Our catalogue customers, mostly school drone clubs and small video shops, keep asking for a camera drone they can fly close to people and furniture. I'd like us to sell the frame for it: a ducted 3-inch FPV quadcopter frame, as a kit. The customer adds motors, propellers, electronics, camera and battery. Plan on 2,000 a year at a shop price of about €60. With the antennas and battery off it has to go in a case that takes 220 x 220 mm and 65 mm of height. Keep it under 160 g with the camera and video unit fitted (16 g each).

It has to take the parts people already buy. Motors are 1505 to 1804 size, M2 on 9 or 12 mm circles, 15 to 17 mm from seat to propeller hub, with 76 mm propellers and up to 4.7 N of thrust each. Flight boards have M2 holes on a 20 or 25.5 mm square. The video unit is 33.5 x 33.5 x 13 mm, M2 on 20 or 25.5 mm squares, and gives off up to 10 W. The camera is 20 mm wide and 20.2 mm high, with two M2 holes a side, 16 mm apart. The battery is about 60 x 30 mm and 100 g, under 10 or 12 mm straps, and must stay put in 5 g turns. There are two or three video antennas with 3 to 3.5 mm stems, and a T-shaped receiver antenna.

It will hit walls. A 50 N knock from any side shouldn't push anything into a spinning propeller or leave damage. The picture has to stay clean at hover, when the rotors turn at about 20,000 rpm. People should be able to set the camera anywhere from level to at least 30 degrees up with a hand key.

The designer's answer:

**What the bought parts and the case fix**

Heights below are from the floor, and x runs forward from the centre. The loads are 4.7 N up at each motor, 5 N from the battery (100 g at 5 g), and 50 N sideways on the guard. At 20,000 rpm the rotors shake the frame at about 330 Hz. The video unit sheds 10 W.

**Propellers below the plate**

The motors can stand on the main plate or hang under it. If they stand on it, the ducts rise round the battery. A 60 x 30 mm pack between duct lips of 46 mm radius then needs a motor square of at least 108 mm. That fits the case, but the guard and plate grow and the straps are hard to reach between the rings.

I hang the motors. The plate's top stays flat for the pack, and the flight board and video unit use the space between the motors and ducts. The plate's underside is at 33.4 mm and the ducts span 11.4 to 17.4 mm. With motors 15 to 17 mm tall and a hub about 5 mm thick, the blades' mid-plane lies at 13.9 to 15.9 mm, inside the ducts.

**How close the ducts can stand**

The guard's rim reaches 49.6 mm from each motor, so the 220 mm case allows a motor square of up to 120 mm. The video unit sets the lower limit. Its cradle's corners reach 23.9 mm from the centre, and 46 + 23.9 mm along the diagonal needs a square of 98.8 mm. I take 100 mm, which leaves about 0.9 mm at each corner. The guard is then 199.2 mm square. The receiver antenna's eyes reach 2.4 mm past it at the tail, so the length is 201.6 mm.

**The sheet, and what the price does to it**

Carbon laminate is the usual sheet for such frames, and about seven times stiffer than phenolic laminate. It also costs several times as much, and a kit has six plates. At €60 I choose phenolic laminate: 3 mm for the main plate, 2 mm for the rest. It does not conduct, so it neither shorts boards nor screens antennas.

The main plate is a truss, to save mass. A front motor is held by a bar to the centre and another to the nose. If the inner bar, 6.75 mm wide, took all the thrust 42 mm from the motor, the stress would be 4.7 × 42 / (6.75 × 3² / 6) = 19 MPa, about a fifth of the laminate's bending strength of some 100 MPa. Stiffness is the weak side. With a modulus of 8 GPa and 42 mm of free length, that bar alone would let the motor rise about 1 mm at full thrust.

All the plates are routed. At 2,000 kits a year that needs no dies, and the outlines can change. Inside corners carry radii for the cutter, and the press-fit slots have round reliefs.

**A guard that gives before the blades are hit**

The bores are 82 mm, which leaves 3 mm round a propeller. Four rings in one piece share a knock better than four separate ones, and need fewer screws. I mould the guard in polycarbonate, for toughness. Each ring is a channel: a 1.5 mm duct wall, a flared lip, and a bumper with a 1.8 mm skirt, joined by 1 mm ribs. With 4.25 mm between the middles of wall and skirt, my estimate for 50 N is up to 3 mm of inward movement, which is all the room there is. So the bumper stands 2 mm further out, at 6.25 mm. The channel's stiffness grows about with the square of that distance, and the movement falls to 3 × (4.25 / 6.25)² = 1.4 mm.

Seven equal aluminium posts, 15 mm long, carry the guard under the main plate. Its screws are tightened to 0.07 N m, which gives 0.07 / (0.2 × 0.0025) = 140 N. On the smallest boss face, 10.9 mm², that is 13 MPa, against a yield stress of about 60 MPa, so the bosses have no metal sleeves. How much of the clamping force creep leaves, above all in heat, has to be tested.

**A camera sunk into the nose**

A camera standing on the damped plate, whose top is at 46.4 mm, would reach 66.6 mm before any cover, and the case allows 65 mm. So the main plate is open at the nose and the camera hangs partly through it, between two cheeks 20 mm apart. The cage tops out just under 58 mm.

The cage floats on six silicone dampers between two plates. No screw bridges them. I estimate its bounce at 170 Hz. At 330 Hz it then passes 1 / ((330/170)² − 1), about 0.36 of the shake. Bolting the cage down would pass all of it.

One M2 screw a side is both pivot and clamp. The camera at 5 g pulls 0.8 N about 10 mm from the pivot, or 8 N mm. Two screws at 60 N each hold 2 × 60 × 0.2 × 1.4 = 34 N mm. A soft hood between the cheeks stops the camera at level and at 35 degrees. The screws lie 2.5 mm under the main plate, so a straight 4 mm driver reaches them.

**Soft fittings without screws**

The hood, the cradle and the three antenna holders are TPU. Their bores are 0.3 mm smaller than the posts they stretch over, so they need no fasteners. Printing them suits a small batch, but 10,000 fittings a year would tie up printers for hours per kit. I mould them, and give them draft and slits that the steel can form. The battery pad is pressed rubber with a diamond grip, and self-adhesive.

**Cooling and wiring**

The cradle holds the video unit only at its corners. With open windows in the belly plate I estimate 0.2 W/K in flight, so 10 W would give a rise of 50 K. But windows bare the unit's metal where a hand picks the craft up, and 50 K can already burn. So the plate has twelve slots, 3 mm wide and too narrow for a fingertip. They reach 6 mm past the unit on each side, which leaves as much way for air to rise along its faces. They bare about 340 mm² of its underside where windows would bare 700, out of some 3,600 mm² that the air cools. That takes a tenth off the estimate: 0.18 W/K, and a rise of 56 K.

The flight board hangs in the 12 mm between main plate and cradle. The camera's lead runs back under the nose with slack for tilt and float. A cable tie holds it under a rib of the main plate, away from the blades.

**Order of assembly and service**

1. Screw the side and tail posts under the main plate.
2. Build the cage with its dampers and lower plate, and screw it down into the three front posts.
3. Plug in the camera's lead, slide the camera in from the front and fit its screws.
4. Push the antenna holders and the cradle up over the posts.
5. Fit the guard from below.
6. Screw the video unit to the belly plate, plug it in, and raise both into place.
7. Tie the lead, and stick on the pad.

The customer fits motors and flight board before the cradle and guard, which block the way to the board. Changing a motor later means taking both off, to reach its wires at the board. Propellers come out downward through the bores.

**Check against the brief**

- Case: met, 201.6 x 199.2 mm and 58 mm high.
- Mass: met on paper. The design figure is 131 g with camera and video unit. A heavier sum of the pieces gives 149 g, still under 160 g. To be weighed.
- Motors, propellers, flight boards, video unit and camera: met; all the stated patterns are there. With a 20 mm flight board, two screw heads lie under the pad's edge, and the pad must be trimmed.
- Thrust of 4.7 N: met for strength. Stiffness is to be tested in flight; soft arms may need gentler controller settings. If those don't steady the craft, the bars must be wider.
- Battery at 5 g: four slots take 10 or 12 mm straps. Its hold is to be tested.
- 50 N knock: met on paper for the blades, and still to be tested. The ring moves 1.4 mm of the 3 mm there is. Damage isn't ruled out: the stress in the ring and at the bosses has yet to be worked out. A crash of about 100 N will still put a ring on its propeller, and a blade that breaks there endangers people nearby. That stays open: the ring must be stiffer, and the case leaves about 10 mm a side for a bumper further out.
- Clean picture: to be tested. Below about 14,000 rpm the dampers no longer isolate.
- Tilt: met, 0 to 35 degrees. A crash can turn the camera, and the upper damper plate leaves no room to drive a second screw. For that, the cage must be laid out again, with the cheeks' curved slots clear of that plate's height: a cut through to its edge would sever the arms to the front dampers.
- 10 W: to be tested. On the bench, without the propellers' air, the unit will run hotter. The slots keep fingertips off its metal, but its four screw heads lie bare under the belly plate and can burn too. They need insulating covers, which aren't in the model yet. The kit's sheet, still to be written, must tell people to lift the craft by the guard, with the motors stopped, until it has cooled.
- Antennas: met, three stem seats and two eyes.
- Price and volume: not costed. Moulds, sheet and screws have to be priced before release. Phenolic sheet, one post for seven places, one cheek for both sides and screwless fittings serve it. Seven moulds weigh against it.

With 40 g of motors and a 100 g pack, the finished craft weighs more than 250 g, which matters where rules change at that mass.

design.py (build123d, millimetres) builds the pieces and their assembly, and ends with product, the parts list, where each made piece names the folder of its shop programs. Its other words: bodies: what moves as one, the first standing still; joins: how the copies of a body hold; joints: a tree, each at 0 in the pose drawn; holds_by: the pair that keeps a setting, or hand, or load; flexible: thin and springy; stops: copies that meet at the end of a range; cables: drawn only; order: each copy with the way it comes from, and how far; show: about six seconds of the product at work; flexes: a piece that bends as the hinge; bends: pressed aside as the other moves; part_of: the larger machine; in_place: wound, tied or threaded where it sits; carries: the load of its use; yearly: how many are made in a year; spec: the ratings, loads, sizes and flows of such a product; tools: tool points with their payload. Part 1 of 2:

FILE: design.py
"""X points to the nose, y to the left. The kit is sold without motors, propellers, boards and battery."""
import math

from build123d import *


# ---- Layout
MOTOR_PITCH = 100                       # side of the motor square, for 76 mm propellers
MOTOR = MOTOR_PITCH / 2
# The frame takes 1505 to 1804 motors that stand 15 to 17 mm from their seat to the propeller's hub: the blades then run inside the guard.
THRUST, KNOCK = 4.7, 50                 # newtons from one motor on four cells, and from a wall on the guard
NOSE_POST, SIDE_POST, TAIL_POST = (83.7, 14.7), (0, 34.3), (-71.6, 7.3)
CENTRE_POST, BELLY_BOSS = (45.4, 0), (-37.2, 0)    # a seventh post and a screw boss carry the belly plate's ends
MAIN_T, PLATE_T = 3, 2
DRAFT, LEAD_IN = 1, 0.3                 # on moulded walls, and at the mouths of bores and sockets

# ---- Screws: ISO 7380 M2.5 for the frame, M2 for what the builder adds
SCREW_D, SCREW_PITCH, SCREW_HOLE, HEAD_D, HEAD_H, KEY = 2.5, 0.45, 2.7, 4.7, 1.4, 1.5
M2_D, M2_PITCH, M2_HOLE, M2_HEAD_D, M2_HEAD_H, M2_KEY = 2, 0.4, 2.2, 3.5, 1.3, 1.3
TAP_DRILL, TAP_DEPTH = SCREW_D - SCREW_PITCH, 7.2                       # screws enter 5, which leaves three pitches for the tap's lead and 0.8 to spare
FORMING_L, FORMING_PITCH, FORMING_HOLE = 8, 1.1, 2.15                   # a thread-forming screw in the belly boss

# ---- Posts
POST_D, POST_L, POST_WAIST, POST_LAND, POST_CHAMFER = 5, 15, 3.6, 3, 0.15
POST_RING_AT, POST_RING_W, POST_RING_DEPTH = 1.4, 0.5, 0.15
CROSS_D = 4
STRETCH, SQUEEZE = 0.3, 0.2                                             # TPU bores are smaller, and sleeves longer, than what they fit
SLEEVE_D, SLEEVE_BORE = 7.6, POST_D - STRETCH
PILOT_H, PILOT_BORE = 1, POST_D + 0.2                                   # sockets on the guard take the feet of the side and tail posts

# ---- Heights
LONG_BOSS, SHORT_BOSS = 15, 7                                           # the long ones carry the belly plate
BELLY_Z = HEAD_H
POST_Z = BELLY_Z + PLATE_T + LONG_BOSS
MAIN_Z = POST_Z + POST_L
DECK_Z = MAIN_Z + MAIN_T

# ---- Main plate. Outlines are (x, y, corner radius), and give the left half.
PAD_REACH, PAD_LOBE, PAD_NOTCH, PAD_R = 8.8, 3.6, 4.2, 2.9
SHAFT_HOLE, MOTOR_CIRCLES = 5.2, (9, 12)                                # M2 on the 9 and 12 mm circles of 14xx to 18xx motors
BOARD_X, BOARD_SQUARE, BOARD_DIAMOND = 3.8, 20, (25.5, 26.5)            # M2 flight-board patterns
STRAP_X, STRAP_Y, STRAP_SLOT = (-24.1, 4.2), 12.7, (14.6, 2.6)          # for battery straps 10 or 12 wide
TIE_SLOT_X, TIE_SLOT_Y, TIE_SLOT = 32.4, 6.5, (16.2, 3)
CABLE_SLOT_X, CABLE_SLOT = 34.4, (12.4, 5.4)
ARM_KNEE, WAIST, SHOULDER = (35, 39.7), (19.3, 24.2), (6, 37.5)
BAY_X, BAY_Y = 50, 14.4                                                 # opening for the camera cage
NOSE = [(89.6, 15, 3.6), (85.4, 10.9, 2), (82, 11.2, 1.5), (79.5, BAY_Y, 2), (BAY_X, BAY_Y, 2)]
TAIL = [(-70.2, 3.9, 1.1), (-74.7, 4.6, 2.2), (-74.7, 7.9, 3)]
MAIN_WINDOWS = [
    [(-67.4, 7.4, 1.3), (-50.6, 40.6, 1.3), (-39.9, 34.9, 1.3)],
    [(-58.7, 9.8, 1.2), (-37.5, 31, 1.3), (-29.4, 22.9, 1.5), (-39.6, 11, 1.5), (-51, 11, 5)],
    [(-16.3, 18, 1.2), (-3.2, 31.2, 2), (3.2, 31.2, 2), (17, 17.3, 1.3), (10.6, 17.3, 1.5), (6.2, 21.6, 3), (-0.6, 21.6, 3), (-4.2, 18, 2)],
    [(21.8, 17.2, 1.2), (26.3, 21.7, 1.2), (32.5, 14.6, 1.2), (25.8, 14.6, 1.5)],
    [(29.1, 24.3, 1.3), (37.4, 32.7, 1.3), (41.7, 28.6, 1.5), (37.9, 13.5, 1.5)],
    [(39.8, 35.3, 1.3), (52.9, 41.9, 1.3), (66.7, 28, 1.2), (55.6, 28, 4), (52.7, 26.1, 2), (50, 28, 2), (47.1, 28, 1.5)],
]
TAIL_WINDOW = [(-67.3, 4.4, 1.5), (-59, 6.8, 5), (-46.9, 6.8, 1.3)]

# ---- Dampers and their plates
DAMPER_X, DAMPER_Y = (46.7, 59.3, 73.6), 22
DAMPER_FLANGE_D, DAMPER_FLANGE_H, DAMPER_BODY_D, DAMPER_GAP, DAMPER_BORE, DAMPER_EDGE = 8.4, 1.7, 8.8, 6, 2.6, 0.5
DAMPER_NECK, DAMPER_SEAT = 6.6, 6.2                                     # the neck is squeezed into its hole
# In 30 Shore A, walls of 1.2 mm put the cage's bounce near 170 Hz, half the rotors' 330 turns a second at hover.
# A blunt 4 mm pin in a damper's throat stretches its head through the upper plate; its pointed foot finds the lower one.
DAMPER_THROAT, DAMPER_HOLLOW, DAMPER_ROOF = 4.8, 6.4, 1.7
FOOT_D, FOOT_LAND, FOOT_TIP, FOOT_H = 7.8, 0.8, 5.8, 2.6
DAMPER_ROOM, SEAT_CHAMFER = 8.2, 0.4                                    # the main plate's hole for a foot, and the lead-in of each seat
FLOAT = 3                                                               # degrees that the cage nods each way: 1.2 mm at the lens
UPPER_Z = PLATE_T + DAMPER_GAP                                          # above the deck
LOBES = [(50, 28, 4), (52.7, 26.1, 2), (55.6, 28, 4), (63.2, 28, 4), (66.4, 26.2, 2.5)]
LOWER_BACK, UPPER_BACK = [(37.6, 0, 120), (40.6, 28, 5)], [(39, 0, 120), (41.8, 28, 5)]
LOWER_FRONT = [(70, 28.6, 4), (76, 28.6, 6)]
UPPER_FRONT = [(69.5, 28, 4), (76, 28, 7), (82.5, 21, 2.5), (77, 13.3, 2)]
ACCESS_HOLE = 5                                                         # over the centre post's screw

# ---- Camera cage. Profiles are (x, height above the deck, corner radius).
CAGE_GAP = 20                                                           # for a 20 mm digital camera
CHEEK_Y = CAGE_GAP / 2 + PLATE_T
CROSS_POSTS = [(51, 14.7), (65.5, 17.6)]
CHEEK = [(47.6, 18.1, 3.3), (57, 18.8, 12), (65.3, 21.5, 5), (69.5, 20.2, 6), (77.8, 19.6, 2), (82.3, 7, 1.5), (79.6, 5, 1.2),
         (78.4, -11.5, 2.5), (66, -11.5, 4), (53, -3, 4), (52, 4, 2), (47.6, 6.5, 2)]
TAB_X, TAB_W, TAB_SHORT, TAB_RELIEF = (54, 75), 4, 0.2, 1.7             # the tabs stop short of the camera
TAB_GRIP, SLOT_RELIEF = 0.05, 1.2                                       # the cheeks are pressed on: their slots are this much under a tab's routed width
SHEET_SCATTER = 0.1                                                     # of the sheet's thickness as sold; the slots take the thickest
UPPER_BAY_X, CHEEK_WAY = 49, (47, 7.4)                                  # a cheek slides outward through this way onto its tabs
KEY_NOTCH_X, KEY_NOTCH_Y = (60.5, 68.5, 71), 14.4                       # room for a screw head beside the curved slot
# One screw a side is pivot and clamp. Its head, and a straight driver of 4 mm, pass under the main plate.
PIVOT, CAMERA_HOLES = (71, -5.5), 16                                    # the camera has two M2 a side, 16 apart
TILT_MAX, TILT_SET = 35, 10                                             # the hood's underside ends the range, at level and at the top
UPPER_SLOT = (10, 30)
SPARE_SLOT_AT, SPARE_SLOT_L = (70.5, 2.3), 3.6                          # for cameras with one screw a side
HOOD_TOP = [(53.6, 11.5, 3), (47.8, 11.5, 2.5), (47.8, 17.9, 3.1), (58, 18.4, 14), (65.2, 20.9, 2), (67.8, 20.1, 4), (72, 19.4, 0.6)]
HOOD_LEVEL_STOP, HOOD_TOP_STOP = (-10.5, -8), (7, 13.5)                 # where the camera's top meets it, along the camera from its pivot
HOOD_HOLLOW = (57.5, 15, 1.5)                                           # keeps the wall even
HOOD_BORE = CROSS_D - STRETCH

# ---- Camera and video unit: the builder's bought set, which the cage and the cradle are made for
CAMERA_BACK, CAMERA_FRONT, CAMERA_H, CAMERA_EDGE, CAMERA_TAP = 11, 3, 20.2, 1.5, 3.5
LENS_L, LENS_NECK_D, LENS_HOOD_W, LENS_HOOD_L, LENS_HOOD_R, GLASS_D, GLASS_SINK = 11, 17, 19, 6, 7.5, 14.5, 0.8
CAMERA_TOP = (CAMERA_HOLES + CAMERA_H) / 2
M2_SCREW_L = 5
VIDEO_W, VIDEO_H, VIDEO_R, VIDEO_TAP = 33.5, 13, 3.5, 4
VIDEO_GROOVE, VIDEO_GROOVE_PITCH, VIDEO_SOCKET = (22, 1.2, 0.8), 2.6, (4, 8, 3)    # cooling grooves and six-pin socket
ANTENNA_SOCKET, ANTENNA_SOCKET_Z = (3, 2, 1.5), 9                       # a U.FL socket in each side: recess, pin, depth
LEAD_D, LEAD_Y = 1.6, 4.5                                               # the camera's coaxial lead passes left of the centre post
PLUG_TONGUE, PLUG_GRIP, PLUG_KEY = (2.5, 5.6, 1.6), (3, 7, 2.8), 0.7    # its keyed plugs: length, width, height
PLUG_TIGHT = 0.04                                                       # a tongue is this much larger than its socket
CAMERA_PLUG_Z, VIDEO_PLUG_Z = 3, 4
CABLE_TIE_W, CABLE_TIE_T, CABLE_TIE_HEAD = 2.5, 1, (4.7, 5, 3.6)        # holds the lead under the rib beside the cable slot, clear of the blades

# ---- Guard. Heights run from the top of its bosses.
BORE_R, RING_WALL, BELL_R, LIP_R, RIM_R = 41, 1.5, 4.8, 46, 49.6        # the rim stands off, so that a knock doesn't bend a duct onto its blades
RING_BOTTOM, RING_THROAT, RING_TOP, LIP_T = -7, -5.5, -1, 1.4
FLARE = (43.4, -3.3)                                                    # radius and height where the duct's outside runs straight to its lip
PARTING = RING_TOP - LIP_T / 2
BEAD_D, RIM_W, SKIRT_IN, SKIRT_T, SKIRT_BOTTOM = 2.8, 7.2, 0.7, 1.8, -6.5
INNER_SKIRT_T, INNER_SKIRT_ANGLE = 1.2, 28                              # under each waist; it ends before it closes on the ducts' walls
WAIST_AT = 83.3                                                         # the rim's outer edge between two rings
WAIST_R = (MOTOR ** 2 + (WAIST_AT - MOTOR) ** 2 - RIM_R ** 2) / (2 * (RIM_R - WAIST_AT + MOTOR))
WAIST_ANGLE = math.degrees(math.atan2(MOTOR, WAIST_AT + WAIST_R - MOTOR))
TIE_AT, TIE_W, TIE_H, TIE_L, TIE_TOP = 57.3, 2.4, 3.4, 18, -1.3
RIB_ANGLES, RIB_T = (-75, -50, -7, 0, 54, 75), 1
BOSS_D, BOSS_DRAFT = 5.8, 0.6
WEB_T, WEB_H, WEB_L, TAIL_WEB_L = 2, 5, 23, 7                           # webs from the bosses to the rings
NOSE_WEB_W = 4                                                          # joins a nose boss to the inner skirt

# ---- Video unit cradle, for a unit 33.5 square and 13 high. Its four legs grip the unit's corners by 0.15 and leave its faces to the air.
CRADLE_W, CRADLE_R, CRADLE_WALL, CRADLE_T = 37.6, 6.6, 1.8, 2
CRADLE_ARM, CRADLE_EYE = 7.8, 9
VENT, VENT_PITCH, VENT_R = (4.6, 5.6), (6.8, 24), 1.2
ROOF_WINDOW = (24, 14, 2)                                               # over the unit's fins
ARM_VENT, ARM_VENT_AT, ARM_VENT_ANGLE = (5.2, 2.4), (3.2, 23.6), 18
LEG_L, LEG_VENT, LEG_VENT_AT = LONG_BOSS + PILOT_H + SQUEEZE, (3.6, 5), (12.8, -10.5)
SIDE_DOOR, END_DOOR = (17, 24), (17, 18)                                # between the legs: width at the roof and at the floor

# ---- Belly plate
BELLY_NOSE = [(49.6, 4.5, 4), (39, 5.5, 10)]
BELLY = [(26, 7.6, 5), (22.5, 15, 6), (16.5, 21.3, 3), (11.4, 21.3, 2), (6, 29, 8), (3.4, 38.3, 3.2)]
BELLY_TAIL = [(-41.4, 4, 3.6)]
VIDEO_SQUARES = (20, 25.5)                                              # M2 video-unit patterns
BELLY_HOLE_X, BELLY_HOLE = 33.2, 4.4
BELLY_VENT, BELLY_VENT_AT, BELLY_VENT_PITCH = (16, 3), 15, 5            # three slots a side, too narrow for a fingertip, reach past the video unit so that air flows along its faces

# ---- Antenna seats, for stems of 3 to 3.5 mm: a slit bore that grips, and a shoulder that passes only the lead
STEM_D, STEM_LEAD_IN = 3, 0.5
STEM_BORE, STEM_DEPTH, STEM_LEAD_WAY = STEM_D - STRETCH, 11, 2

# ---- Side antenna holder. It is built on the left post, with heights from the main plate's underside.
WING_T, WING_TIP, WING_BOTTOM, WING_TOP = 2.7, 10.2, -4, 2.6            # the wings press on the plate's corner
SOCKET_D, SOCKET_SLIT, SOCKET_ANGLE, SOCKET_MOUTH, SOCKET_L, SOCKET_DEPTH = 7.3, 2, 47, (15.2, 7.8), 20, 12.5
SOCKET_COLLAR_D, SOCKET_COLLAR_L, BLEND = 7.9, 1.5, 1

# ---- Tail antenna holder. It is built midway between the tail posts, with heights from their foot.
BOW_X, BOW_R, BOW_T = 2, 11.2, 2
TUBE_D, TUBE_ANGLE, TUBE_MOUTH, TUBE_L, COLLAR_D, COLLAR_L = 8.6, 45, (-18.8, 18.9), 19, 9.4, 2.5
TUBE_SLIT = 1                                                           # the thinnest blade of steel
FORK_ROOT, FORK_ANGLE, FORK_L, FORK_W, FORK_TOP, EYE_D, EYE_BORE = (-8.5, 3.1), 17.5, 18.4, 3.5, 4.2, 9, 4.3
EYE_Z, EYE_HEEL, EYE_TOE = 5.9, 1.5, 4                                  # the fork's end, past the eye's centre: below and above
TAIL_BASE = PILOT_H - SQUEEZE

# ---- Battery pad
PAD_X, PAD_L, PAD_W, PAD_T, PAD_SLOT = -12.7, 51, 20.4, 2, (24, 7.8)
PAD_END = [(PAD_L / 2, PAD_W / 2, 3.5), (PAD_L / 2, 4.2, 2.5), (PAD_L / 2 - 4.2, 0, 3)]
GRIP_PITCH, GRIP_W, GRIP_DEPTH, GRIP_MARGIN = 2.4, 1.1, 0.3, 1.1


def both_sides(point):
    return [point, (point[0], -point[1])]


def mirrored(half):
    """The whole outline from its left half."""
    return half + [(x, -y, r) for x, y, r in reversed(half) if y]


def fore_and_aft(corners):
    return [(-x, y, r) for x, y, r in reversed(corners)]


def rounded(corners, plane=Plane.XY):
    """A sketch of straight edges with a radius at each corner."""
    with BuildSketch(plane) as sketch:
        with BuildLine():
            Polyline([(x, y) for x, y, _ in corners], close=True)
        make_face()
        for x, y, r in corners:
            if r:
                fillet(sketch.vertices().sort_by_distance((x, y, 0))[0], r)
    return sketch.sketch


def post_bore(d, z0, z1):
    """The room for a post in a soft fitting, with a lead-in at the top, where the post enters."""
    r = d / 2
    with BuildPart() as bore:
        with BuildSketch(Plane.XZ):
            Polygon((0, z0), (r, z0), (r, z1 - LEAD_IN), (r + LEAD_IN, z1), (0, z1), align=None)
        revolve()
    return bore.part


def stem_seat(slit, reach, depth):
    """The room for an antenna's stem and lead, down from z = 0. Its slit reaches along x."""
    r = STEM_BORE / 2
    with BuildPart() as seat:
        with BuildSketch(Plane.XZ):
            Polygon((0, 0), (0, -depth), (STEM_LEAD_WAY / 2, -depth), (STEM_LEAD_WAY / 2, -STEM_DEPTH), (r, -STEM_DEPTH),
                    (r, -STEM_LEAD_IN), (r + STEM_LEAD_IN, 0), align=None)
        revolve()
        Box(reach, slit, depth, align=(Align.MIN, Align.CENTER, Align.MAX))
    return seat.part


def side_seat():
    """The seat in a side holder. Behind the shoulder its slit turns down, and lets the antenna's lead out underneath."""
    seat = stem_seat(SOCKET_SLIT, SOCKET_D, SOCKET_DEPTH)
    _, y, z = SOCKET_PLANE.from_local_coords((0, -SOCKET_SLIT / 2, -SOCKET_DEPTH))
    mitre = SOCKET_SLIT * math.tan(math.radians(90 - SOCKET_ANGLE) / 2)
    with BuildPart() as room:
        with Locations(SOCKET_PLANE):
            add(seat)
        with BuildSketch(Plane.YZ.offset(-STEM_LEAD_WAY / 2)):
            Polygon((y, z), (y, WING_BOTTOM), (y + SOCKET_SLIT, WING_BOTTOM), (y + SOCKET_SLIT, z - mitre), align=None)
        extrude(amount=SOCKET_D + STEM_LEAD_WAY / 2)
    return room.part


def plug_section(place, over=0):
    """A plug's tongue or its socket, with one corner cut off as the key."""
    w, h = (size + over for size in PLUG_TONGUE[1:])
    corners = [(-w / 2, -h / 2), (w / 2, -h / 2), (w / 2, h / 2 - PLUG_KEY), (w / 2 - PLUG_KEY, h / 2), (-w / 2, h / 2)]
    return rounded([(x, y, 0) for x, y in corners], place)


DAMPERS = [place for x in DAMPER_X for place in both_sides((x, DAMPER_Y))]
DECK_POSTS = both_sides(SIDE_POST) + both_sides(TAIL_POST)
CAGE_POSTS = both_sides(NOSE_POST) + [CENTRE_POST]
SHORT_BOSSES = both_sides(NOSE_POST) + both_sides(TAIL_POST)
LONG_BOSSES = both_sides(SIDE_POST) + [CENTRE_POST]
# The guard's bosses: places, length, bore, and whether a socket takes the post's foot
BOSSES = [(both_sides(NOSE_POST), SHORT_BOSS, SCREW_HOLE, False), (both_sides(TAIL_POST), SHORT_BOSS, SCREW_HOLE, True),
          (both_sides(SIDE_POST), LONG_BOSS, SCREW_HOLE, True), ([CENTRE_POST], LONG_BOSS, SCREW_HOLE, False), ([BELLY_BOSS], LONG_BOSS, FORMING_HOLE, False)]
TAB_SLOT = (TAB_W - TAB_GRIP, PLATE_T + SHEET_SCATTER)
TAB_SLOTS = [(x, UPPER_Z + PLATE_T / 2) for x in TAB_X]
WING_EDGE = SHOULDER[1] - SIDE_POST[1] - SQUEEZE
VIDEO_SCREWS = [place for x in (-1, 1) for place in both_sides((x * VIDEO_SQUARES[-1] / 2, VIDEO_SQUARES[-1] / 2))]
CAMERA_AT = Location((PIVOT[0], 0, DECK_Z + PIVOT[1]), (0, -TILT_SET, 0))
CAMERA_SOCKET = Plane((-CAMERA_BACK, LEAD_Y, CAMERA_PLUG_Z), x_dir=(0, -1, 0), z_dir=(-1, 0, 0))
VIDEO_LEAD_SOCKET = Plane((VIDEO_W / 2, LEAD_Y, VIDEO_PLUG_Z), x_dir=(0, 1, 0), z_dir=(1, 0, 0))
VIDEO_AT = Location((0, 0, BELLY_Z + PLATE_T))
PLUGS = [CAMERA_AT * CAMERA_SOCKET.location, VIDEO_AT * VIDEO_LEAD_SOCKET.location]
TIE_RIB_W = TIE_SLOT_Y - (TIE_SLOT[1] + CABLE_SLOT[1]) / 2
LEAD_HOLD = (TIE_SLOT_X, (CABLE_SLOT[1] + TIE_RIB_W) / 2, MAIN_Z - LEAD_D / 2)
SOCKET_PLANE = Plane((0, *SOCKET_MOUTH)).rotated((SOCKET_ANGLE - 90, 0, 0))
TUBE_PLANE = Plane((TUBE_MOUTH[0], 0, TUBE_MOUTH[1])).rotated((0, TUBE_ANGLE - 90, 0))
UP = (Align.CENTER, Align.CENTER, Align.MIN)
DOWN = (Align.CENTER, Align.CENTER, Align.MAX)


def make_main_plate():
    lobe = [(PAD_NOTCH, PAD_NOTCH, 2), (PAD_LOBE, PAD_REACH, PAD_R), (-PAD_LOBE, PAD_REACH, PAD_R), (-PAD_NOTCH, PAD_NOTCH, 2)]
    pad = [(-PAD_REACH + 0.6, PAD_LOBE + 0.2, 2), *reversed(lobe), (PAD_REACH, PAD_LOBE, PAD_R)]
    arm = [(*SHOULDER, 3), (*WAIST, 5), (*ARM_KNEE, 6), *[(MOTOR + x, MOTOR + y, r) for x, y, r in pad]]
    front_root = [(MOTOR + PAD_REACH, MOTOR - PAD_NOTCH, 1.5)]
    rear_root = [(-MOTOR - 5.5, MOTOR - 5, 1.5), (-MOTOR - PAD_REACH, MOTOR - PAD_LOBE, PAD_R)]
    with BuildPart() as plate:
        extrude(rounded(mirrored(TAIL + rear_root + fore_and_aft(arm) + arm + front_root + NOSE)), MAIN_T, dir=(0, 0, 1))
        for window in [mirrored(TAIL_WINDOW), *MAIN_WINDOWS, *[[(x, -y, r) for x, y, r in w] for w in MAIN_WINDOWS]]:
            extrude(rounded(window), MAIN_T, dir=(0, 0, 1), mode=Mode.SUBTRACT)
        with BuildSketch():                                             # motor seats
            with GridLocations(MOTOR_PITCH, MOTOR_PITCH, 2, 2):
                Circle(SHAFT_HOLE / 2)
                for circle in MOTOR_CIRCLES:
                    with PolarLocations(circle / 2, 4):
                        Circle(M2_HOLE / 2)
        extrude(amount=MAIN_T, mode=Mode.SUBTRACT)
        with BuildSketch():                                             # flight board, straps and cables
            with Locations((BOARD_X, 0)):
                with GridLocations(BOARD_SQUARE, BOARD_SQUARE, 2, 2):
                    Circle(M2_HOLE / 2)
                near, far = (side / math.sqrt(2) for side in BOARD_DIAMOND)
                with PolarLocations((near + far) / 2, 4):
                    SlotCenterToCenter(far - near, M2_HOLE)
            with Locations([place for x in STRAP_X for place in both_sides((x, STRAP_Y))]):
                SlotOverall(*STRAP_SLOT)
            with Locations(both_sides((TIE_SLOT_X, TIE_SLOT_Y))):
                SlotOverall(*TIE_SLOT)
            with Locations((CABLE_SLOT_X, 0)):
                RectangleRounded(*CABLE_SLOT, 1.3)
            with Locations(DAMPERS):
                Circle(DAMPER_ROOM / 2)
        extrude(amount=MAIN_T, mode=Mode.SUBTRACT)
        with Locations(DECK_POSTS + CAGE_POSTS + [BELLY_BOSS]):
            Hole(SCREW_HOLE / 2)
    return plate.part


def make_lower_plate():
    with BuildPart() as plate:
        extrude(rounded(mirrored(LOWER_BACK + LOBES + LOWER_FRONT + NOSE)), PLATE_T, dir=(0, 0, 1))
        with Locations([(*p, PLATE_T) for p in DAMPERS]):
            CounterSinkHole(DAMPER_SEAT / 2, DAMPER_SEAT / 2 + SEAT_CHAMFER, counter_sink_angle=90)
        with Locations(CAGE_POSTS):
            Hole(SCREW_HOLE / 2)
    return plate.part


def make_upper_plate():
    """Built with its underside up."""
    rear, front = TAB_X
    inner, (way_x, way_y), (notch_from, notch_to, notch_end) = CAGE_GAP / 2 + TAB_SHORT, CHEEK_WAY, KEY_NOTCH_X
    bay = [(front + TAB_W / 2, inner, LEAD_IN), (front - TAB_W / 2, inner, LEAD_IN), (front - TAB_W / 2, CHEEK_Y, 0),
           (notch_end, CHEEK_Y, 0), (notch_to, KEY_NOTCH_Y, 0.8), (notch_from, KEY_NOTCH_Y, 0.8), (notch_from, CHEEK_Y, 0),
           (rear + TAB_W / 2, CHEEK_Y, 0), (rear + TAB_W / 2, inner, LEAD_IN), (rear - TAB_W / 2, inner, LEAD_IN), (rear - TAB_W / 2, CHEEK_Y, 0),
           (way_x, CHEEK_Y, 0.8), (way_x, way_y, 0.8), (UPPER_BAY_X, way_y, 0.8)]
    roots = [rear - (TAB_W + TAB_RELIEF) / 2, rear + (TAB_W + TAB_RELIEF) / 2, front - (TAB_W + TAB_RELIEF) / 2]
    with BuildPart() as plate:
        extrude(rounded(mirrored(UPPER_BACK + LOBES + UPPER_FRONT + bay)), PLATE_T, dir=(0, 0, 1))
        with Locations([place for x in roots for place in both_sides((x, CHEEK_Y))]):
            Hole(TAB_RELIEF / 2)                                        # lets the cheek seat at the tab's root
        with Locations([(*p, PLATE_T) for p in DAMPERS]):
            CounterSinkHole(DAMPER_SEAT / 2, DAMPER_SEAT / 2 + SEAT_CHAMFER, counter_sink_angle=90)
        with Locations(CENTRE_POST):
            Hole(ACCESS_HOLE / 2)
    return plate.part


def make_cheek():
    with BuildPart() as cheek:
        extrude(rounded(CHEEK), PLATE_T, dir=(0, 0, 1))
        with BuildSketch():
            with Locations(TAB_SLOTS):
                Rectangle(*TAB_SLOT)
                with GridLocations(*TAB_SLOT, 2, 2):
                    Circle(SLOT_RELIEF / 2)
            with BuildLine(mode=Mode.PRIVATE) as swing:
                CenterArc(PIVOT, CAMERA_HOLES, 90 + UPPER_SLOT[0], UPPER_SLOT[1] - UPPER_SLOT[0])
            SlotArc(swing.wires()[0], M2_HOLE)
            with Locations(SPARE_SLOT_AT):
                SlotOverall(SPARE_SLOT_L, M2_HOLE, rotation=UPPER_SLOT[1])
        extrude(amount=PLATE_T, mode=Mode.SUBTRACT)
        with Locations(CROSS_POSTS):
            Hole(SCREW_HOLE / 2)
        with Locations(PIVOT):
            Hole(M2_HOLE / 2)
    return cheek.part


def make_belly_plate():
    with BuildPart() as plate:
        extrude(rounded(mirrored(BELLY_NOSE + BELLY + fore_and_aft(BELLY) + BELLY_TAIL)), PLATE_T, dir=(0, 0, 1))
        with Locations(LONG_BOSSES + [BELLY_BOSS]):
            Hole(SCREW_HOLE / 2)
        for side in VIDEO_SQUARES:
            with GridLocations(side, side, 2, 2):
                Hole(M2_HOLE / 2)
        with Locations((BELLY_HOLE_X, 0)):
            Hole(BELLY_HOLE / 2)
        with BuildSketch():
            with PolarLocations(BELLY_VENT_AT, 4):
                with GridLocations(1, BELLY_VENT_PITCH, 1, 3):
                    SlotOverall(*BELLY_VENT)
        extrude(amount=PLATE_T, mode=Mode.SUBTRACT)
    return plate.part


def rim_section(edge, way, skirts=((SKIRT_IN, SKIRT_T),)):
    """The bumper: a bead, a flange behind it and skirts (how far in, how thick) under it. Its outer edge lies at radius edge and looks along way."""
    at = lambda inward, z: (edge - way * inward, z)
    lean = (PARTING - SKIRT_BOTTOM) * math.tan(math.radians(DRAFT))
    with BuildSketch(Plane.XZ) as section:
        with Locations(at(BEAD_D / 2, PARTING)):
            Circle(BEAD_D / 2)
        with Locations(at((RIM_W + BEAD_D / 2) / 2, PARTING)):
            SlotOverall(RIM_W - BEAD_D / 2, LIP_T)
        for inward, t in skirts:
            skirt = [at(inward, PARTING), at(inward + t, PARTING), at(inward + t - lean, SKIRT_BOTTOM), at(inward + lean, SKIRT_BOTTOM)]
            Polygon(*skirt[::way], align=None)
    return section.sketch


def ring_section():
    """The outside of a duct, filled to its axis: a wall that flares into a lip."""
    lean = (RING_THROAT - RING_BOTTOM) * math.tan(math.radians(DRAFT))
    wall, lip, under = BORE_R + RING_WALL, LIP_R - LIP_T / 2, RING_TOP - LIP_T
    with BuildSketch(Plane.XZ) as section:
        with BuildLine():
            Polyline((lip, RING_TOP), (0, RING_TOP), (0, RING_BOTTOM), (wall - lean, RING_BOTTOM), (wall, RING_THROAT))
            TangentArc((wall, RING_THROAT), FLARE, tangent=(lean, RING_THROAT - RING_BOTTOM))
            Line(FLARE, (lip, under))
            ThreePointArc((lip, under), (LIP_R, PARTING), (lip, RING_TOP))
        make_face()
    return section.sketch


def bore_section():
    """The air in a duct: a short throat under a bell mouth."""
    lean = (RING_THROAT - RING_BOTTOM) * math.tan(math.radians(DRAFT))
    mouth = (BORE_R + BELL_R - math.sqrt(BELL_R ** 2 - (RING_TOP - RING_THROAT) ** 2), RING_TOP)
    with BuildSketch(Plane.XZ) as section:
        with BuildLine():
            Polyline(mouth, (0, RING_TOP), (0, RING_BOTTOM), (BORE_R - lean, RING_BOTTOM), (BORE_R, RING_THROAT))
            TangentArc((BORE_R, RING_THROAT), mouth, tangent=(lean, RING_THROAT - RING_BOTTOM))
        make_face()
    return section.sketch


def boss_section(length, hole, socket):
    """A screw boss, drafted both ways from the parting; its core pins meet half way. It may carry a socket for a post's foot."""
    slope = math.tan(math.radians(BOSS_DRAFT))
    mouth, outer, head, seat = hole / 2 + slope * length / 2, BOSS_D / 2, SLEEVE_D / 2, PILOT_BORE / 2
    shank = [(mouth, 0), (hole / 2, -length / 2), (mouth, -length), (outer - slope * (length + PARTING), -length)]
    plain = [(outer, PARTING), (outer + slope * PARTING, 0)]
    cup = [(outer, PARTING - 2), (head, PARTING), (head + slope * (PARTING - PILOT_H), PILOT_H), (seat + LEAD_IN, PILOT_H), (seat, PILOT_H - LEAD_IN), (seat, 0)]
    return rounded([(r, z, 0) for r, z in shank + (cup if socket else plain)], Plane.XZ)


def make_guard():
    rings = [Location((0, 0, 0), turn) * Location((MOTOR, MOTOR, 0)) for turn in (0, 90, 180, 270)]
    waists = [Location((0, 0, 0), turn) * Location((WAIST_AT + WAIST_R, 0, 0)) for turn in (0, 90, 180, 270)]
    with BuildPart(mode=Mode.PRIVATE) as duct:
        revolve(ring_section())
        revolve(rim_section(RIM_R, 1).rotate(Axis.Z, -WAIST_ANGLE), revolution_arc=90 + 2 * WAIST_ANGLE)
    with BuildPart(mode=Mode.PRIVATE) as bridge:
        revolve(rim_section(WAIST_R, -1).rotate(Axis.Z, 180 - WAIST_ANGLE), revolution_arc=2 * WAIST_ANGLE)
        skirts = ((SKIRT_IN, SKIRT_T), (RIM_W - INNER_SKIRT_T - LIP_T / 4, INNER_SKIRT_T))
        revolve(rim_section(WAIST_R, -1, skirts).rotate(Axis.Z, 180 - INNER_SKIRT_ANGLE), revolution_arc=2 * INNER_SKIRT_ANGLE)
    with BuildPart(mode=Mode.PRIVATE) as bore:
        revolve(bore_section())
    with BuildPart() as guard:
        with Locations(rings):
            add(duct.part)
        with Locations(waists):
            add(bridge.part)
        for sx, sy in ((1, 1), (1, -1), (-1, 1), (-1, -1)):             # ribs between wall and skirt
            for angle in RIB_ANGLES:
                heading = math.degrees(math.atan2(sy * math.sin(math.radians(45 + angle)), sx * math.cos(math.radians(45 + angle))))
                with Locations(Location((sx * MOTOR, sy * MOTOR, PARTING), heading) * Location((BORE_R + RING_WALL / 2, 0, 0))):
                    Box(RIM_R - SKIRT_IN - BORE_R - (SKIRT_T + RING_WALL) / 2, RIB_T, PARTING - RING_THROAT, align=(Align.MIN, Align.CENTER, Align.MAX))
        with BuildSketch(Plane.XY.offset(TIE_TOP)):
            with PolarLocations(TIE_AT, 4):
                Rectangle(TIE_W, TIE_L)
        extrude(amount=-TIE_H, taper=DRAFT)
        with BuildSketch(Plane.XY.offset(TIE_TOP)):
            with Locations(both_sides(SIDE_POST)):
                Rectangle(WEB_L, WEB_T)
            with Locations(CENTRE_POST, BELLY_BOSS):
                Rectangle(WEB_T, WEB_L)
            for x, y in both_sides(TAIL_POST):                          # to the rear ring and to the bumper
                with Locations((x, y + math.copysign(TAIL_WEB_L / 2, y))):
                    Rectangle(WEB_T, TAIL_WEB_L)
                with Locations((x - TAIL_WEB_L / 2, y)):
                    Rectangle(TAIL_WEB_L, WEB_T)
        extrude(amount=-WEB_H, taper=DRAFT)
        with BuildSketch(Plane.XY.offset(PARTING)):
            for x, y in both_sides(NOSE_POST):                          # square to the inner skirt
                with Locations(Location((x, y, 0), math.degrees(math.atan2(y, x - WAIST_AT - WAIST_R))) * Location((BOSS_D / 2, 0, 0))):
                    Rectangle(WEB_T, NOSE_WEB_W)
        extrude(amount=SKIRT_BOTTOM - PARTING, taper=DRAFT)
        with Locations(rings):
            add(bore.part, mode=Mode.SUBTRACT)
        with Locations(DECK_POSTS + CAGE_POSTS + [BELLY_BOSS]):
            Hole(SCREW_HOLE / 2 + 0.3)
        for places, *sizes in BOSSES:
            with BuildPart(mode=Mode.PRIVATE) as boss:
                revolve(boss_section(*sizes))
            with Locations(places):
                add(boss.part)
    return guard.part


def post_profile():
    """(radius, z) along the outside of a post, from its foot to its waist."""
    r = POST_D / 2
    return [(r - POST_CHAMFER, 0), (r, POST_CHAMFER), (r, POST_LAND), (POST_WAIST / 2, POST_L / 2)]


def make_post():
    half = post_profile()
    outside = half + [(r, POST_L - z) for r, z in reversed(half[:-1])]
    with BuildPart() as post:
        with BuildSketch(Plane.XZ):
            Polygon((TAP_DRILL / 2, 0), *outside, (TAP_DRILL / 2, POST_L), align=None)
            with Locations([(POST_D / 2, z) for z in (POST_RING_AT, POST_L - POST_RING_AT)]):
                Rectangle(2 * POST_RING_DEPTH, POST_RING_W, mode=Mode.SUBTRACT)
        revolve()
        with Locations((0, 0, 0), (0, 0, POST_L)):
            Cylinder(SCREW_D / 2, 2 * TAP_DEPTH, mode=Mode.SUBTRACT)
    return post.part


def make_cross_post():
    with BuildPart() as post:
        Cylinder(CROSS_D / 2, CAGE_GAP, align=UP)
        chamfer(post.edges().filter_by(GeomType.CIRCLE), LEAD_IN)
        Hole(TAP_DRILL / 2)
        with Locations((0, 0, 0), (0, 0, CAGE_GAP)):
            Cylinder(SCREW_D / 2, 2 * TAP_DEPTH, mode=Mode.SUBTRACT)
    return post.part


def damper_bore():
    """(radius, z) along the inside of a damper, from its foot to its top. The throat stretches by a third as it leaves its core pin."""
    shoulder, throat, hollow = DAMPER_GAP / 2, DAMPER_THROAT / 2, DAMPER_HOLLOW / 2
    groove = shoulder + PLATE_T
    return [(throat, -groove - FOOT_H), (throat, -shoulder), (hollow, DAMPER_ROOF - shoulder), (hollow, shoulder - DAMPER_ROOF), (throat, shoulder),
            (DAMPER_BORE / 2, groove), (DAMPER_BORE / 2, groove + DAMPER_FLANGE_H)]


def make_damper():
    shoulder = DAMPER_GAP / 2
    groove = shoulder + PLATE_T
    head = [(DAMPER_FLANGE_D / 2, groove + DAMPER_FLANGE_H, DAMPER_EDGE), (DAMPER_FLANGE_D / 2, groove, 0)]
    neck = [(DAMPER_NECK / 2, groove, 0), (DAMPER_NECK / 2, shoulder, 0), (DAMPER_BODY_D / 2, shoulder, DAMPER_EDGE)]
    foot = [(FOOT_D / 2, -groove, 0), (FOOT_D / 2, -groove - FOOT_LAND, 0), (FOOT_TIP / 2, -groove - FOOT_H, 0)]
    with BuildPart() as damper:
        revolve(rounded([(r, z, 0) for r, z in damper_bore()] + head + mirrored(neck) + foot, Plane.XZ))
    return damper.part


def camera_top(along, tilt):
    """A corner of the hood that lies on the camera's top at that tilt."""
    point = Vector(along, CAMERA_TOP).rotate(Axis.Z, tilt)
    return PIVOT[0] + point.X, PIVOT[1] + point.Y, 0.6


def make_hood():
    bore = post_bore(HOOD_BORE, 0, CAGE_GAP)
    underside = [camera_top(along, TILT_MAX) for along in HOOD_TOP_STOP[::-1]] + [camera_top(along, 0) for along in HOOD_LEVEL_STOP[::-1]]
    section = rounded(HOOD_TOP + underside + [HOOD_HOLLOW])
    with BuildPart() as hood:
        extrude(section, CAGE_GAP, dir=(0, 0, 1))
        draft(hood.faces().filter_by(Plane.XY, reverse=True), Plane.XY, DRAFT / 2)
        with Locations(CROSS_POSTS):
            add(bore, mode=Mode.SUBTRACT)
    return hood.part


def cradle_room():
    """The room between the cradle's legs, which widens downward and so leads the video unit in."""
    with BuildPart() as room:
        with BuildSketch():
            RectangleRounded(CRADLE_W - 2 * CRADLE_WALL, CRADLE_W - 2 * CRADLE_WALL, CRADLE_R - CRADLE_WALL)
        extrude(amount=-LEG_L)
        draft(room.faces().filter_by(Plane.XY, reverse=True), Plane.XY, DRAFT)
    return room.part


def leg_vents():
    with BuildSketch(Plane.YZ) as vents:
        with Locations([(side * LEG_VENT_AT[0], LEG_VENT_AT[1]) for side in (1, -1)]):
            RectangleRounded(*LEG_VENT, VENT_R)
    return vents.sketch


def make_cradle():
    """Built with the roof's underside at z = 0."""
    bore, room, vents = post_bore(SLEEVE_BORE, 0, CRADLE_T), cradle_room(), leg_vents()
    with BuildPart() as cradle:
        with BuildSketch():                                             # a skirt, cut down to four legs that stand on the belly plate
            RectangleRounded(CRADLE_W, CRADLE_W, CRADLE_R)
        extrude(amount=-LEG_L)
        draft(cradle.faces().filter_by(Plane.XY, reverse=True), Plane.XY, -DRAFT)
        add(room, mode=Mode.SUBTRACT)
        for plane, (top, bottom) in ((Plane.XZ, SIDE_DOOR), (Plane.YZ, END_DOOR)):
            with BuildSketch(plane):
                Polygon((-top / 2, 0), (-bottom / 2, -LEG_L), (bottom / 2, -LEG_L), (top / 2, 0), align=None)
            extrude(amount=CRADLE_W, both=True, mode=Mode.SUBTRACT)
        extrude(vents, CRADLE_W, both=True, mode=Mode.SUBTRACT)
        with BuildSketch():                                             # roof, with an arm to each side post
            RectangleRounded(CRADLE_W, CRADLE_W, CRADLE_R)
            arm = [(CRADLE_ARM, CRADLE_W / 2), (CRADLE_EYE / 2, SIDE_POST[1]), (-CRADLE_EYE / 2, SIDE_POST[1]), (-CRADLE_ARM, CRADLE_W / 2)]
            Polygon(*arm, *[(-x, -y) for x, y in arm], align=None)
            with Locations(both_sides(SIDE_POST)):
                Circle(CRADLE_EYE / 2)
            RectangleRounded(*ROOF_WINDOW, mode=Mode.SUBTRACT)
            with GridLocations(*VENT_PITCH, 4, 2):
                RectangleRounded(*VENT, VENT_R, mode=Mode.SUBTRACT)
            for sx, sy in ((1, 1), (1, -1), (-1, 1), (-1, -1)):
                with Locations((sx * ARM_VENT_AT[0], sy * ARM_VENT_AT[1])):
                    SlotOverall(*ARM_VENT, rotation=90 + sx * sy * ARM_VENT_ANGLE, mode=Mode.SUBTRACT)
        extrude(amount=CRADLE_T)
        with Locations(both_sides(SIDE_POST)):
            add(bore, mode=Mode.SUBTRACT)
    return cradle.part


def make_side_holder():
    corner, foot = SHOULDER[0], PILOT_H + CRADLE_T - SQUEEZE - POST_L
    drop, slant = WING_TIP - corner, WING_T / math.sqrt(2)
    wing = [(corner, WING_EDGE, 3), (WING_TIP, WING_EDGE - drop, 0.5), (WING_TIP + slant, WING_EDGE - drop + slant, 0.5),
            (corner + 2 * slant - WING_T, WING_EDGE + WING_T, 4)]
    bore, seat = post_bore(SLEEVE_BORE, foot, 0), side_seat()
    base = Plane.XY.offset(WING_BOTTOM)
    with BuildPart(mode=Mode.PRIVATE) as wings:
        extrude(rounded(wing + fore_and_aft(wing), base), WING_TOP - WING_BOTTOM, dir=(0, 0, 1))
        draft(wings.faces().filter_by(Plane.XY, reverse=True), base, DRAFT / 2)
    with BuildPart() as holder:
        with BuildSketch(SOCKET_PLANE):
            Circle(SOCKET_D / 2)
        extrude(amount=-SOCKET_L)
        with BuildSketch(SOCKET_PLANE):
            Circle(SOCKET_COLLAR_D / 2)
        extrude(amount=-SOCKET_COLLAR_L)
        split(bisect_by=base)
        split(bisect_by=Plane.XZ.offset(-WING_EDGE - WING_T / 2), keep=Keep.BOTTOM)
        add(wings.part)
        fillet(holder.edges().filter_by(GeomType.ELLIPSE).filter_by(Plane.XY, reverse=True), BLEND)
        add(seat, mode=Mode.SUBTRACT)
        with BuildSketch(base):                                         # the sleeve's head, which joins it to the wings
            Circle(SLEEVE_D / 2)
            Rectangle(SLEEVE_D, WING_EDGE + WING_T / 2, align=(Align.CENTER, Align.MIN))
        extrude(amount=-WING_BOTTOM, taper=DRAFT / 2)
        with BuildSketch(base):
            Circle(SLEEVE_D / 2)
        extrude(amount=foot - WING_BOTTOM, taper=DRAFT / 2)
        add(bore, mode=Mode.SUBTRACT)
    return holder.part


def fork_plane(side):
    """A fork's inner face, drafted: x runs along the fork, y upward."""
    along = Vector(1, 0, 0).rotate(Axis.Z, 180 - side * FORK_ANGLE)
    up = Vector(0, 0, 1).rotate(Axis.X, side * DRAFT)
    return Plane((FORK_ROOT[0], side * FORK_ROOT[1], 0), x_dir=along, z_dir=along.cross(up))


def make_tail_holder():
    height = POST_L - TAIL_BASE
    lean = height * math.tan(math.radians(DRAFT / 2))
    bore, seat = post_bore(SLEEVE_BORE, TAIL_BASE, POST_L), stem_seat(TUBE_SLIT, TUBE_D, TUBE_L)
    with BuildPart(mode=Mode.PRIVATE) as tube:                          # for a video antenna
        with BuildSketch(TUBE_PLANE):
            Circle(TUBE_D / 2)
        extrude(amount=-TUBE_L)
        with BuildSketch(TUBE_PLANE):
            Circle(COLLAR_D / 2)
        extrude(amount=-COLLAR_L)
    with BuildPart() as holder:
        with Locations((BOW_X, 0, TAIL_BASE)):                          # bow from post to post, blended into the tube and then cut to height
            Cone(BOW_R, BOW_R - 2 * lean, 2 * height, align=UP)
        add(tube.part)
        fillet(holder.edges().filter_by(GeomType.BSPLINE), BLEND)
        split(bisect_by=Plane.XY.offset(POST_L), keep=Keep.BOTTOM)
        add(tube.part)
        for side in (1, -1):                                            # fork for a T-shaped receiver antenna
            with BuildSketch(fork_plane(side)):
                Polygon((-BOW_T, 0), (FORK_L + EYE_HEEL, 0), (FORK_L + EYE_TOE, FORK_TOP), (-BOW_T, FORK_TOP), align=None)
                with Locations((FORK_L, EYE_Z)):
                    Circle(EYE_D / 2)
                    Circle(EYE_BORE / 2, mode=Mode.SUBTRACT)
            extrude(amount=FORK_W, dir=(0, side, 0))
        with Locations((BOW_X, 0, TAIL_BASE)):
            Cone(BOW_R - BOW_T - lean, BOW_R - BOW_T, height, align=UP, mode=Mode.SUBTRACT)
        split(bisect_by=Plane.XY.offset(TAIL_BASE))
        split(bisect_by=Plane.YZ.offset(-1), keep=Keep.BOTTOM)
        with Locations(TUBE_PLANE):
            add(seat, mode=Mode.SUBTRACT)
        with Locations([(0, y, TAIL_BASE) for _, y in both_sides(TAIL_POST)]):
            Cone(SLEEVE_D / 2, SLEEVE_D / 2 - lean, height, align=UP)
        with Locations([(0, y) for _, y in both_sides(TAIL_POST)]):
            add(bore, mode=Mode.SUBTRACT)
    return holder.part


def make_battery_pad():
    half = PAD_END[::-1] + fore_and_aft(PAD_END[::-1])
    with BuildPart() as pad:
        extrude(rounded(mirrored(half)), PAD_T, dir=(0, 0, 1))
        with BuildSketch():
            SlotOverall(*PAD_SLOT)
        extrude(amount=PAD_T, mode=Mode.SUBTRACT)
        top = pad.faces().sort_by(Axis.Z)[-1]
        step = GRIP_PITCH / 2
        rows, columns = int(PAD_W / 2 / step), int(PAD_L / 2 / step)
        grid = [Vector(i * step, j * step, PAD_T) for i in range(-columns, columns + 1) for j in range(-rows, rows + 1) if (i + j) % 2]
        with Locations([p for p in grid if top.is_inside(p) and min(w.distance_to(p) for w in top.wires()) > GRIP_MARGIN]):
            Box(GRIP_W, GRIP_W, 2 * GRIP_DEPTH, rotation=(0, 0, 45), mode=Mode.SUBTRACT)    # diamond grip
    return pad.part

def make_button_screw(length, d=SCREW_D, head_d=HEAD_D, head_h=HEAD_H, key=KEY):
    with BuildPart() as screw:
        with BuildSketch(Plane.XZ):
            with BuildLine():
                crown, brim = (0.22 * head_d, head_h), (head_d / 2, 0.25 * head_h)
                Polyline(crown, (0, head_h), (0, -length), (0.38 * d, -length), (d / 2, 0.12 * d - length), (d / 2, 0), (head_d / 2, 0), brim)
                RadiusArc(brim, crown, -0.6 * head_d)
            make_face()
        revolve()
        with BuildSketch(Plane.XY.offset(head_h)):
            RegularPolygon(key / 2, 6, major_radius=False)
        extrude(amount=-0.75 * head_h, mode=Mode.SUBTRACT)
    return screw.part


def make_plug():
    """Built on its socket's face, with the lead leaving along z."""
    tongue = plug_section(Plane.XY, PLUG_TIGHT)
    with BuildPart() as plug:
        extrude(tongue, PLUG_TONGUE[0], dir=(0, 0, -1))
        chamfer(plug.faces().sort_by(Axis.Z)[0].edges(), LEAD_IN)
        Box(*PLUG_GRIP[1:], PLUG_GRIP[0], align=UP)
    return plug.part


def make_cable_tie():
    """Built about the lead, closed round it and the rib above, with its tail cut off. The head hangs under the cable slot."""
    side, bottom, top = TIE_RIB_W / 2, -LEAD_D / 2, LEAD_D / 2 + MAIN_T
    inside = [(-side, bottom, 0), (side, bottom, LEAD_D / 2), (side, top, 0), (-side, top, 0)]
    outside = [(y + math.copysign(CABLE_TIE_T, y), z + math.copysign(CABLE_TIE_T, z), r + CABLE_TIE_T) for y, z, r in inside]
    with BuildPart() as tie:
        with BuildSketch(Plane((0, -side, bottom - CABLE_TIE_T / 2), x_dir=(1, 0, 0), z_dir=(0, -1, 0))):
            RectangleRounded(*CABLE_TIE_HEAD[:2], CABLE_TIE_T)
            Rectangle(CABLE_TIE_W + 0.6, 2 * CABLE_TIE_T, mode=Mode.SUBTRACT)
            Rectangle(CABLE_TIE_W, CABLE_TIE_T)                         # the tail, in its slot
        extrude(amount=CABLE_TIE_HEAD[2])
        extrude(rounded(outside, Plane.YZ), CABLE_TIE_W / 2, both=True)
        extrude(rounded(inside, Plane.YZ), CABLE_TIE_W / 2, both=True, mode=Mode.SUBTRACT)
    return tie.part


def make_camera():
    """Built about its lower pair of holes, looking along x."""
    middle = CAMERA_HOLES / 2
    face = Plane((CAMERA_FRONT + LENS_L, 0, middle), x_dir=(0, 1, 0), z_dir=(1, 0, 0))
    socket = plug_section(CAMERA_SOCKET)
    with BuildPart() as camera:
        with Locations(((CAMERA_FRONT - CAMERA_BACK) / 2, 0, middle)):
            Box(CAMERA_FRONT + CAMERA_BACK, CAGE_GAP, CAMERA_H)
        fillet(camera.edges().filter_by(Axis.Y), CAMERA_EDGE)
        with BuildSketch(face):
            Circle(LENS_NECK_D / 2)
        extrude(amount=-LENS_L)
        with BuildSketch(face):
            RectangleRounded(LENS_HOOD_W, CAMERA_H, LENS_HOOD_R)
        extrude(amount=-LENS_HOOD_L)
        chamfer(camera.faces().sort_by(Axis.X)[-1].edges(), GLASS_SINK)
        with Locations(face):
            Cylinder(GLASS_D / 2, GLASS_SINK, align=DOWN, mode=Mode.SUBTRACT)
        with BuildSketch(Plane.XZ):                                     # the domed glass, inside its bezel
            with BuildLine():
                crown, floor = CAMERA_FRONT + LENS_L - GLASS_SINK / 8, CAMERA_FRONT + LENS_L - GLASS_SINK
                rim = (floor, middle + GLASS_D / 2 - GLASS_SINK)
                Polyline(rim, (floor, middle), (crown, middle))
                TangentArc((crown, middle), rim, tangent=(0, 1))
            make_face()
        revolve(axis=Axis((0, 0, middle), (1, 0, 0)))
        extrude(socket, PLUG_TONGUE[0], dir=(1, 0, 0), mode=Mode.SUBTRACT)
        with Locations([Location((0, y, z), (90, 0, 0)) for y in (-CAGE_GAP / 2, CAGE_GAP / 2) for z in (0, CAMERA_HOLES)]):
            Cylinder(M2_D / 2, 2 * CAMERA_TAP, mode=Mode.SUBTRACT)
    return camera.part


def make_video_unit():
    socket = plug_section(VIDEO_LEAD_SOCKET)
    recess, pin, depth = ANTENNA_SOCKET
    with BuildPart() as unit:
        with BuildSketch():
            RectangleRounded(VIDEO_W, VIDEO_W, VIDEO_R)
        extrude(amount=VIDEO_H)
        with Locations((0, 0, VIDEO_H)):
            with GridLocations(1, VIDEO_GROOVE_PITCH, 1, 9):
                Box(*VIDEO_GROOVE, align=DOWN, mode=Mode.SUBTRACT)
        with Locations((-VIDEO_W / 2, 0, VIDEO_H / 2)):
            Box(*VIDEO_SOCKET, align=(Align.MIN, Align.CENTER, Align.CENTER), mode=Mode.SUBTRACT)
        extrude(socket, PLUG_TONGUE[0], dir=(-1, 0, 0), mode=Mode.SUBTRACT)
        with Locations([upright(0, side * VIDEO_W / 2, ANTENNA_SOCKET_Z, side) for side in (1, -1)]):
            Cylinder(recess / 2, depth, align=DOWN, mode=Mode.SUBTRACT)
            Cylinder(pin / 2, depth, align=DOWN)
        with GridLocations(VIDEO_SQUARES[-1], VIDEO_SQUARES[-1], 2, 2):
            Cylinder(M2_D / 2, VIDEO_TAP, align=UP, mode=Mode.SUBTRACT)
    return unit.part


def upright(x, y, z, side=-1):
    """A place whose z points sideways, to the right unless side is 1."""
    return Location((x, y, z), (-90 * side, 0, 0))


def from_below(place, z):
    return Location((*place, z), (180, 0, 0))


if __name__ == "__main__":
    post, cross_post, damper, cheek, side_holder = make_post(), make_cross_post(), make_damper(), make_cheek(), make_side_holder()
    screw_6, screw_8, screw_10, screw_12, screw_22 = (make_button_screw(length) for length in (6, 8, 10, 12, 22))
    m2_screw, plug = make_button_screw(M2_SCREW_L, M2_D, M2_HEAD_D, M2_HEAD_H, M2_KEY), make_plug()
    assembly = Compound(children=[
        Location((0, 0, MAIN_Z)) * make_main_plate(),  # Main plate-1
        Location((0, 0, POST_Z)) * make_guard(),  # Guard-1
        Location((0, 0, BELLY_Z)) * make_belly_plate(),  # Belly plate-1
        *[Location((*p, POST_Z)) * post for p in DECK_POSTS + CAGE_POSTS],  # Post
        Location((0, 0, POST_Z + PILOT_H)) * make_cradle(),  # Cradle-1
        *[Location((*p, MAIN_Z), turn) * side_holder for p, turn in zip(both_sides(SIDE_POST), (0, 180))],  # Side antenna holder
        Location((TAIL_POST[0], 0, POST_Z)) * make_tail_holder(),  # Tail antenna holder-1
        Location((PAD_X, 0, DECK_Z)) * make_battery_pad(),  # Battery pad-1
        Location((0, 0, DECK_Z)) * make_lower_plate(),  # Lower damper plate-1
        *[Location((*p, DECK_Z + PLATE_T + DAMPER_GAP / 2)) * damper for p in DAMPERS],  # Damper
        from_below((0, 0), DECK_Z + UPPER_Z + PLATE_T) * make_upper_plate(),  # Upper damper plate-1
        *[upright(0, y, DECK_Z) * cheek for y in (CHEEK_Y, -CAGE_GAP / 2)],  # Cheek
        upright(0, CAGE_GAP / 2, DECK_Z) * make_hood(),  # Hood-1
        *[upright(x, CAGE_GAP / 2, DECK_Z + z) * cross_post for x, z in CROSS_POSTS],  # Cross post
        *[upright(x, side * CHEEK_Y, DECK_Z + z, side) * screw_6 for side in (1, -1) for x, z in CROSS_POSTS],  # Cage screw
        *[Location((*p, DECK_Z)) * screw_8 for p in DECK_POSTS],  # Deck screw
        *[Location((*p, DECK_Z + PLATE_T)) * screw_10 for p in CAGE_POSTS],  # Nose screw
        *[from_below(p, POST_Z - SHORT_BOSS) * screw_12 for p in SHORT_BOSSES],  # Guard screw
        *[from_below(p, BELLY_Z) * screw_22 for p in LONG_BOSSES],  # Belly screw
        from_below(BELLY_BOSS, BELLY_Z) * make_button_screw(FORMING_L),  # Belly tail screw-1
        CAMERA_AT * make_camera(),  # Camera-1
        *[CAMERA_AT * upright(0, side * CHEEK_Y, 0, side) * m2_screw for side in (1, -1)],  # Camera screw
        VIDEO_AT * make_video_unit(),  # Video unit-1
        *[from_below(p, BELLY_Z) * m2_screw for p in VIDEO_SCREWS],  # Video unit screw
        *[place * plug for place in PLUGS],  # Lead plug
        Location(LEAD_HOLD) * make_cable_tie(),  # Cable tie-1
    ])


def copies(name, count):
    return [f"{name}-{n}" for n in range(1, count + 1)]


def carbon(folder):
    return {"folder": folder, "material": "phenolic laminate", "finish": "#38383c plastic"}


FITTINGS = "TPU"


def fitting(folder):
    return {"folder": folder, "material": FITTINGS, "finish": "#d4222e plastic"}


def frame_screw(length, finish="blackened steel"):
    return {"bought": f"ISO7380 M2.5x{length}", "finish": finish}


def one_by_one(posts, screws):
    """Each post is held under the main plate while its screw is driven."""
    return [step for post, screw in zip(posts, screws)
            for step in ({"put": [post], "from": [0, 0, -1], "travel": 20}, {"put": [screw], "from": [0, 0, 1], "travel": 35})]


# The M2.5 screws are plain, so they run in freely and seat by torque; each takes a drop of a thread lock that is safe on polycarbonate (Loctite 425).
# The posts are first drawn against the main plate, at 0.3 N m, and then take 0.25 N m to turn. The guard goes on last, at 0.07 N m: 140 N, 13 MPa on a boss.
M2_SCREW = {"bought": "button head socket screw M2x5 with nylon thread lock patch", "material": "steel", "finish": "blackened steel",
            "threads": [{"male": True, "d": M2_D, "pitch": M2_PITCH, "from": [0, 0, 0], "to": [0, 0, -M2_SCREW_L]}]}
LEAD_START, LEAD_END = (Plane(place).offset(PLUG_GRIP[0]) for place in PLUGS)

product = {
    "name": "3-inch pusher cinewhoop frame",
    "yearly": 2000,
    "part_of": "FPV quadcopter",
    "pieces": {
        "Main plate": carbon("main_plate"),
        "Lower damper plate": carbon("lower_plate"),
        "Upper damper plate": carbon("upper_plate"),
        "Cheek": carbon("cheek"),
        "Belly plate": carbon("belly_plate"),
        "Guard": {"folder": "guard", "material": "PC", "finish": "#575249 smoked plastic"},
        "Post": {"folder": "post", "material": "aluminium 6061-T6", "finish": "#8fa3bd anodised aluminium"},
        "Cross post": {"folder": "cross_post", "material": "aluminium 6061-T6", "finish": "anodised aluminium"},
        "Damper": {"folder": "damper", "material": "silicone", "finish": "black rubber"},
        "Battery pad": {"folder": "battery_pad", "material": "rubber", "finish": "#3c3c44 rubber"},
        "Hood": fitting("hood"),
        "Cradle": fitting("cradle"),
        "Side antenna holder": fitting("side_holder"),
        "Tail antenna holder": fitting("tail_holder"),
        "Cage screw": frame_screw(6, "stainless steel"),
        "Deck screw": frame_screw(8),
        "Nose screw": frame_screw(10),
        "Guard screw": frame_screw(12),
        "Belly screw": frame_screw(22),
        "Belly tail screw": {"bought": f"button head thread-forming screw for plastics 2.5x{FORMING_L}", "material": "steel", "finish": "blackened steel",
                             "threads": [{"male": True, "d": SCREW_D, "pitch": -FORMING_PITCH, "from": [0, 0, 0], "to": [0, 0, -FORMING_L]}]},
        "Camera": {"bought": "digital FPV camera, 20 mm wide", "finish": "black plastic", "grams": 16,
                   "threads": [{"male": False, "d": M2_D, "pitch": M2_PITCH, "from": [0, side * CAGE_GAP / 2, z], "to": [0, side * (CAGE_GAP / 2 - CAMERA_TAP), z]}
                               for side in (1, -1) for z in (0, CAMERA_HOLES)]},
        "Video unit": {"bought": "digital video transmitter 33.5 x 33.5 x 13, 9 V 10 W", "material": "aluminium", "finish": "#2c2c30 paint", "grams": 16,
                       "threads": [{"male": False, "d": M2_D, "pitch": M2_PITCH, "from": [*p, 0], "to": [*p, VIDEO_TAP]} for p in VIDEO_SCREWS]},
        "Lead plug": {"bought": "keyed micro-coaxial plug of the camera's lead", "finish": "black plastic", "grams": 0.1},
        "Cable tie": {"bought": "cable tie 2.5 x 100, nylon, 80 N", "material": "pa66", "finish": "black nylon", "grams": 0.3, "flexible": True},
        "Camera screw": M2_SCREW,
        "Video unit screw": M2_SCREW,
    },
    "bodies": {
        "frame": ["Main plate-1"],
        "cage": ["Upper damper plate-1", "Hood-1", *copies("Cheek", 2), *copies("Cross post", 2), *copies("Cage screw", 4)],
        "camera": ["Camera-1", "Lead plug-1", *copies("Camera screw", 2)],
    },
    "joins": [
        ["Battery pad-1", "Main plate-1", "glue"],                      # self-adhesive
        *[[d, plate, "snap"] for d in copies("Damper", 6) for plate in ("Lower damper plate-1", "Upper damper plate-1")],
        *[[cheek, "Upper damper plate-1", "press"] for cheek in copies("Cheek", 2)],
        *[["Hood-1", post, "press"] for post in copies("Cross post", 2)],
        *[[holder, post, "press"] for holder, post in zip(copies("Side antenna holder", 2), copies("Post", 2))],
        *[["Cradle-1", post, "press"] for post in copies("Post", 2)],
        *[["Tail antenna holder-1", post, "press"] for post in ("Post-3", "Post-4")],
        ["Lead plug-1", "Camera-1", "press"],
        ["Lead plug-2", "Video unit-1", "press"],
        ["Cable tie-1", "Main plate-1", "tie"],
    ],
    "joints": [
        {"name": "cage float", "type": "hinge", "on": "frame", "moves": "cage", "at": [DAMPER_X[1], DAMPER_Y, DECK_Z + PLATE_T + DAMPER_GAP / 2], "axis": [0, 1, 0],
         "range": [-FLOAT, FLOAT], "flexes": "Damper-3"},
        {"name": "camera tilt", "type": "hinge", "on": "cage", "moves": "camera", "at": [PIVOT[0], 0, DECK_Z + PIVOT[1]], "axis": [0, -1, 0],
         "range": [-TILT_SET, TILT_MAX - TILT_SET], "holds_by": ["Camera screw-1", "Cheek-1"]},
    ],
    "bends": [[d, "Upper damper plate-1"] for d in copies("Damper", 6)],
    "stops": [{"joint": "camera tilt", "at": end, "between": ["Camera-1", "Hood-1"]} for end in (-TILT_SET, TILT_MAX - TILT_SET)],
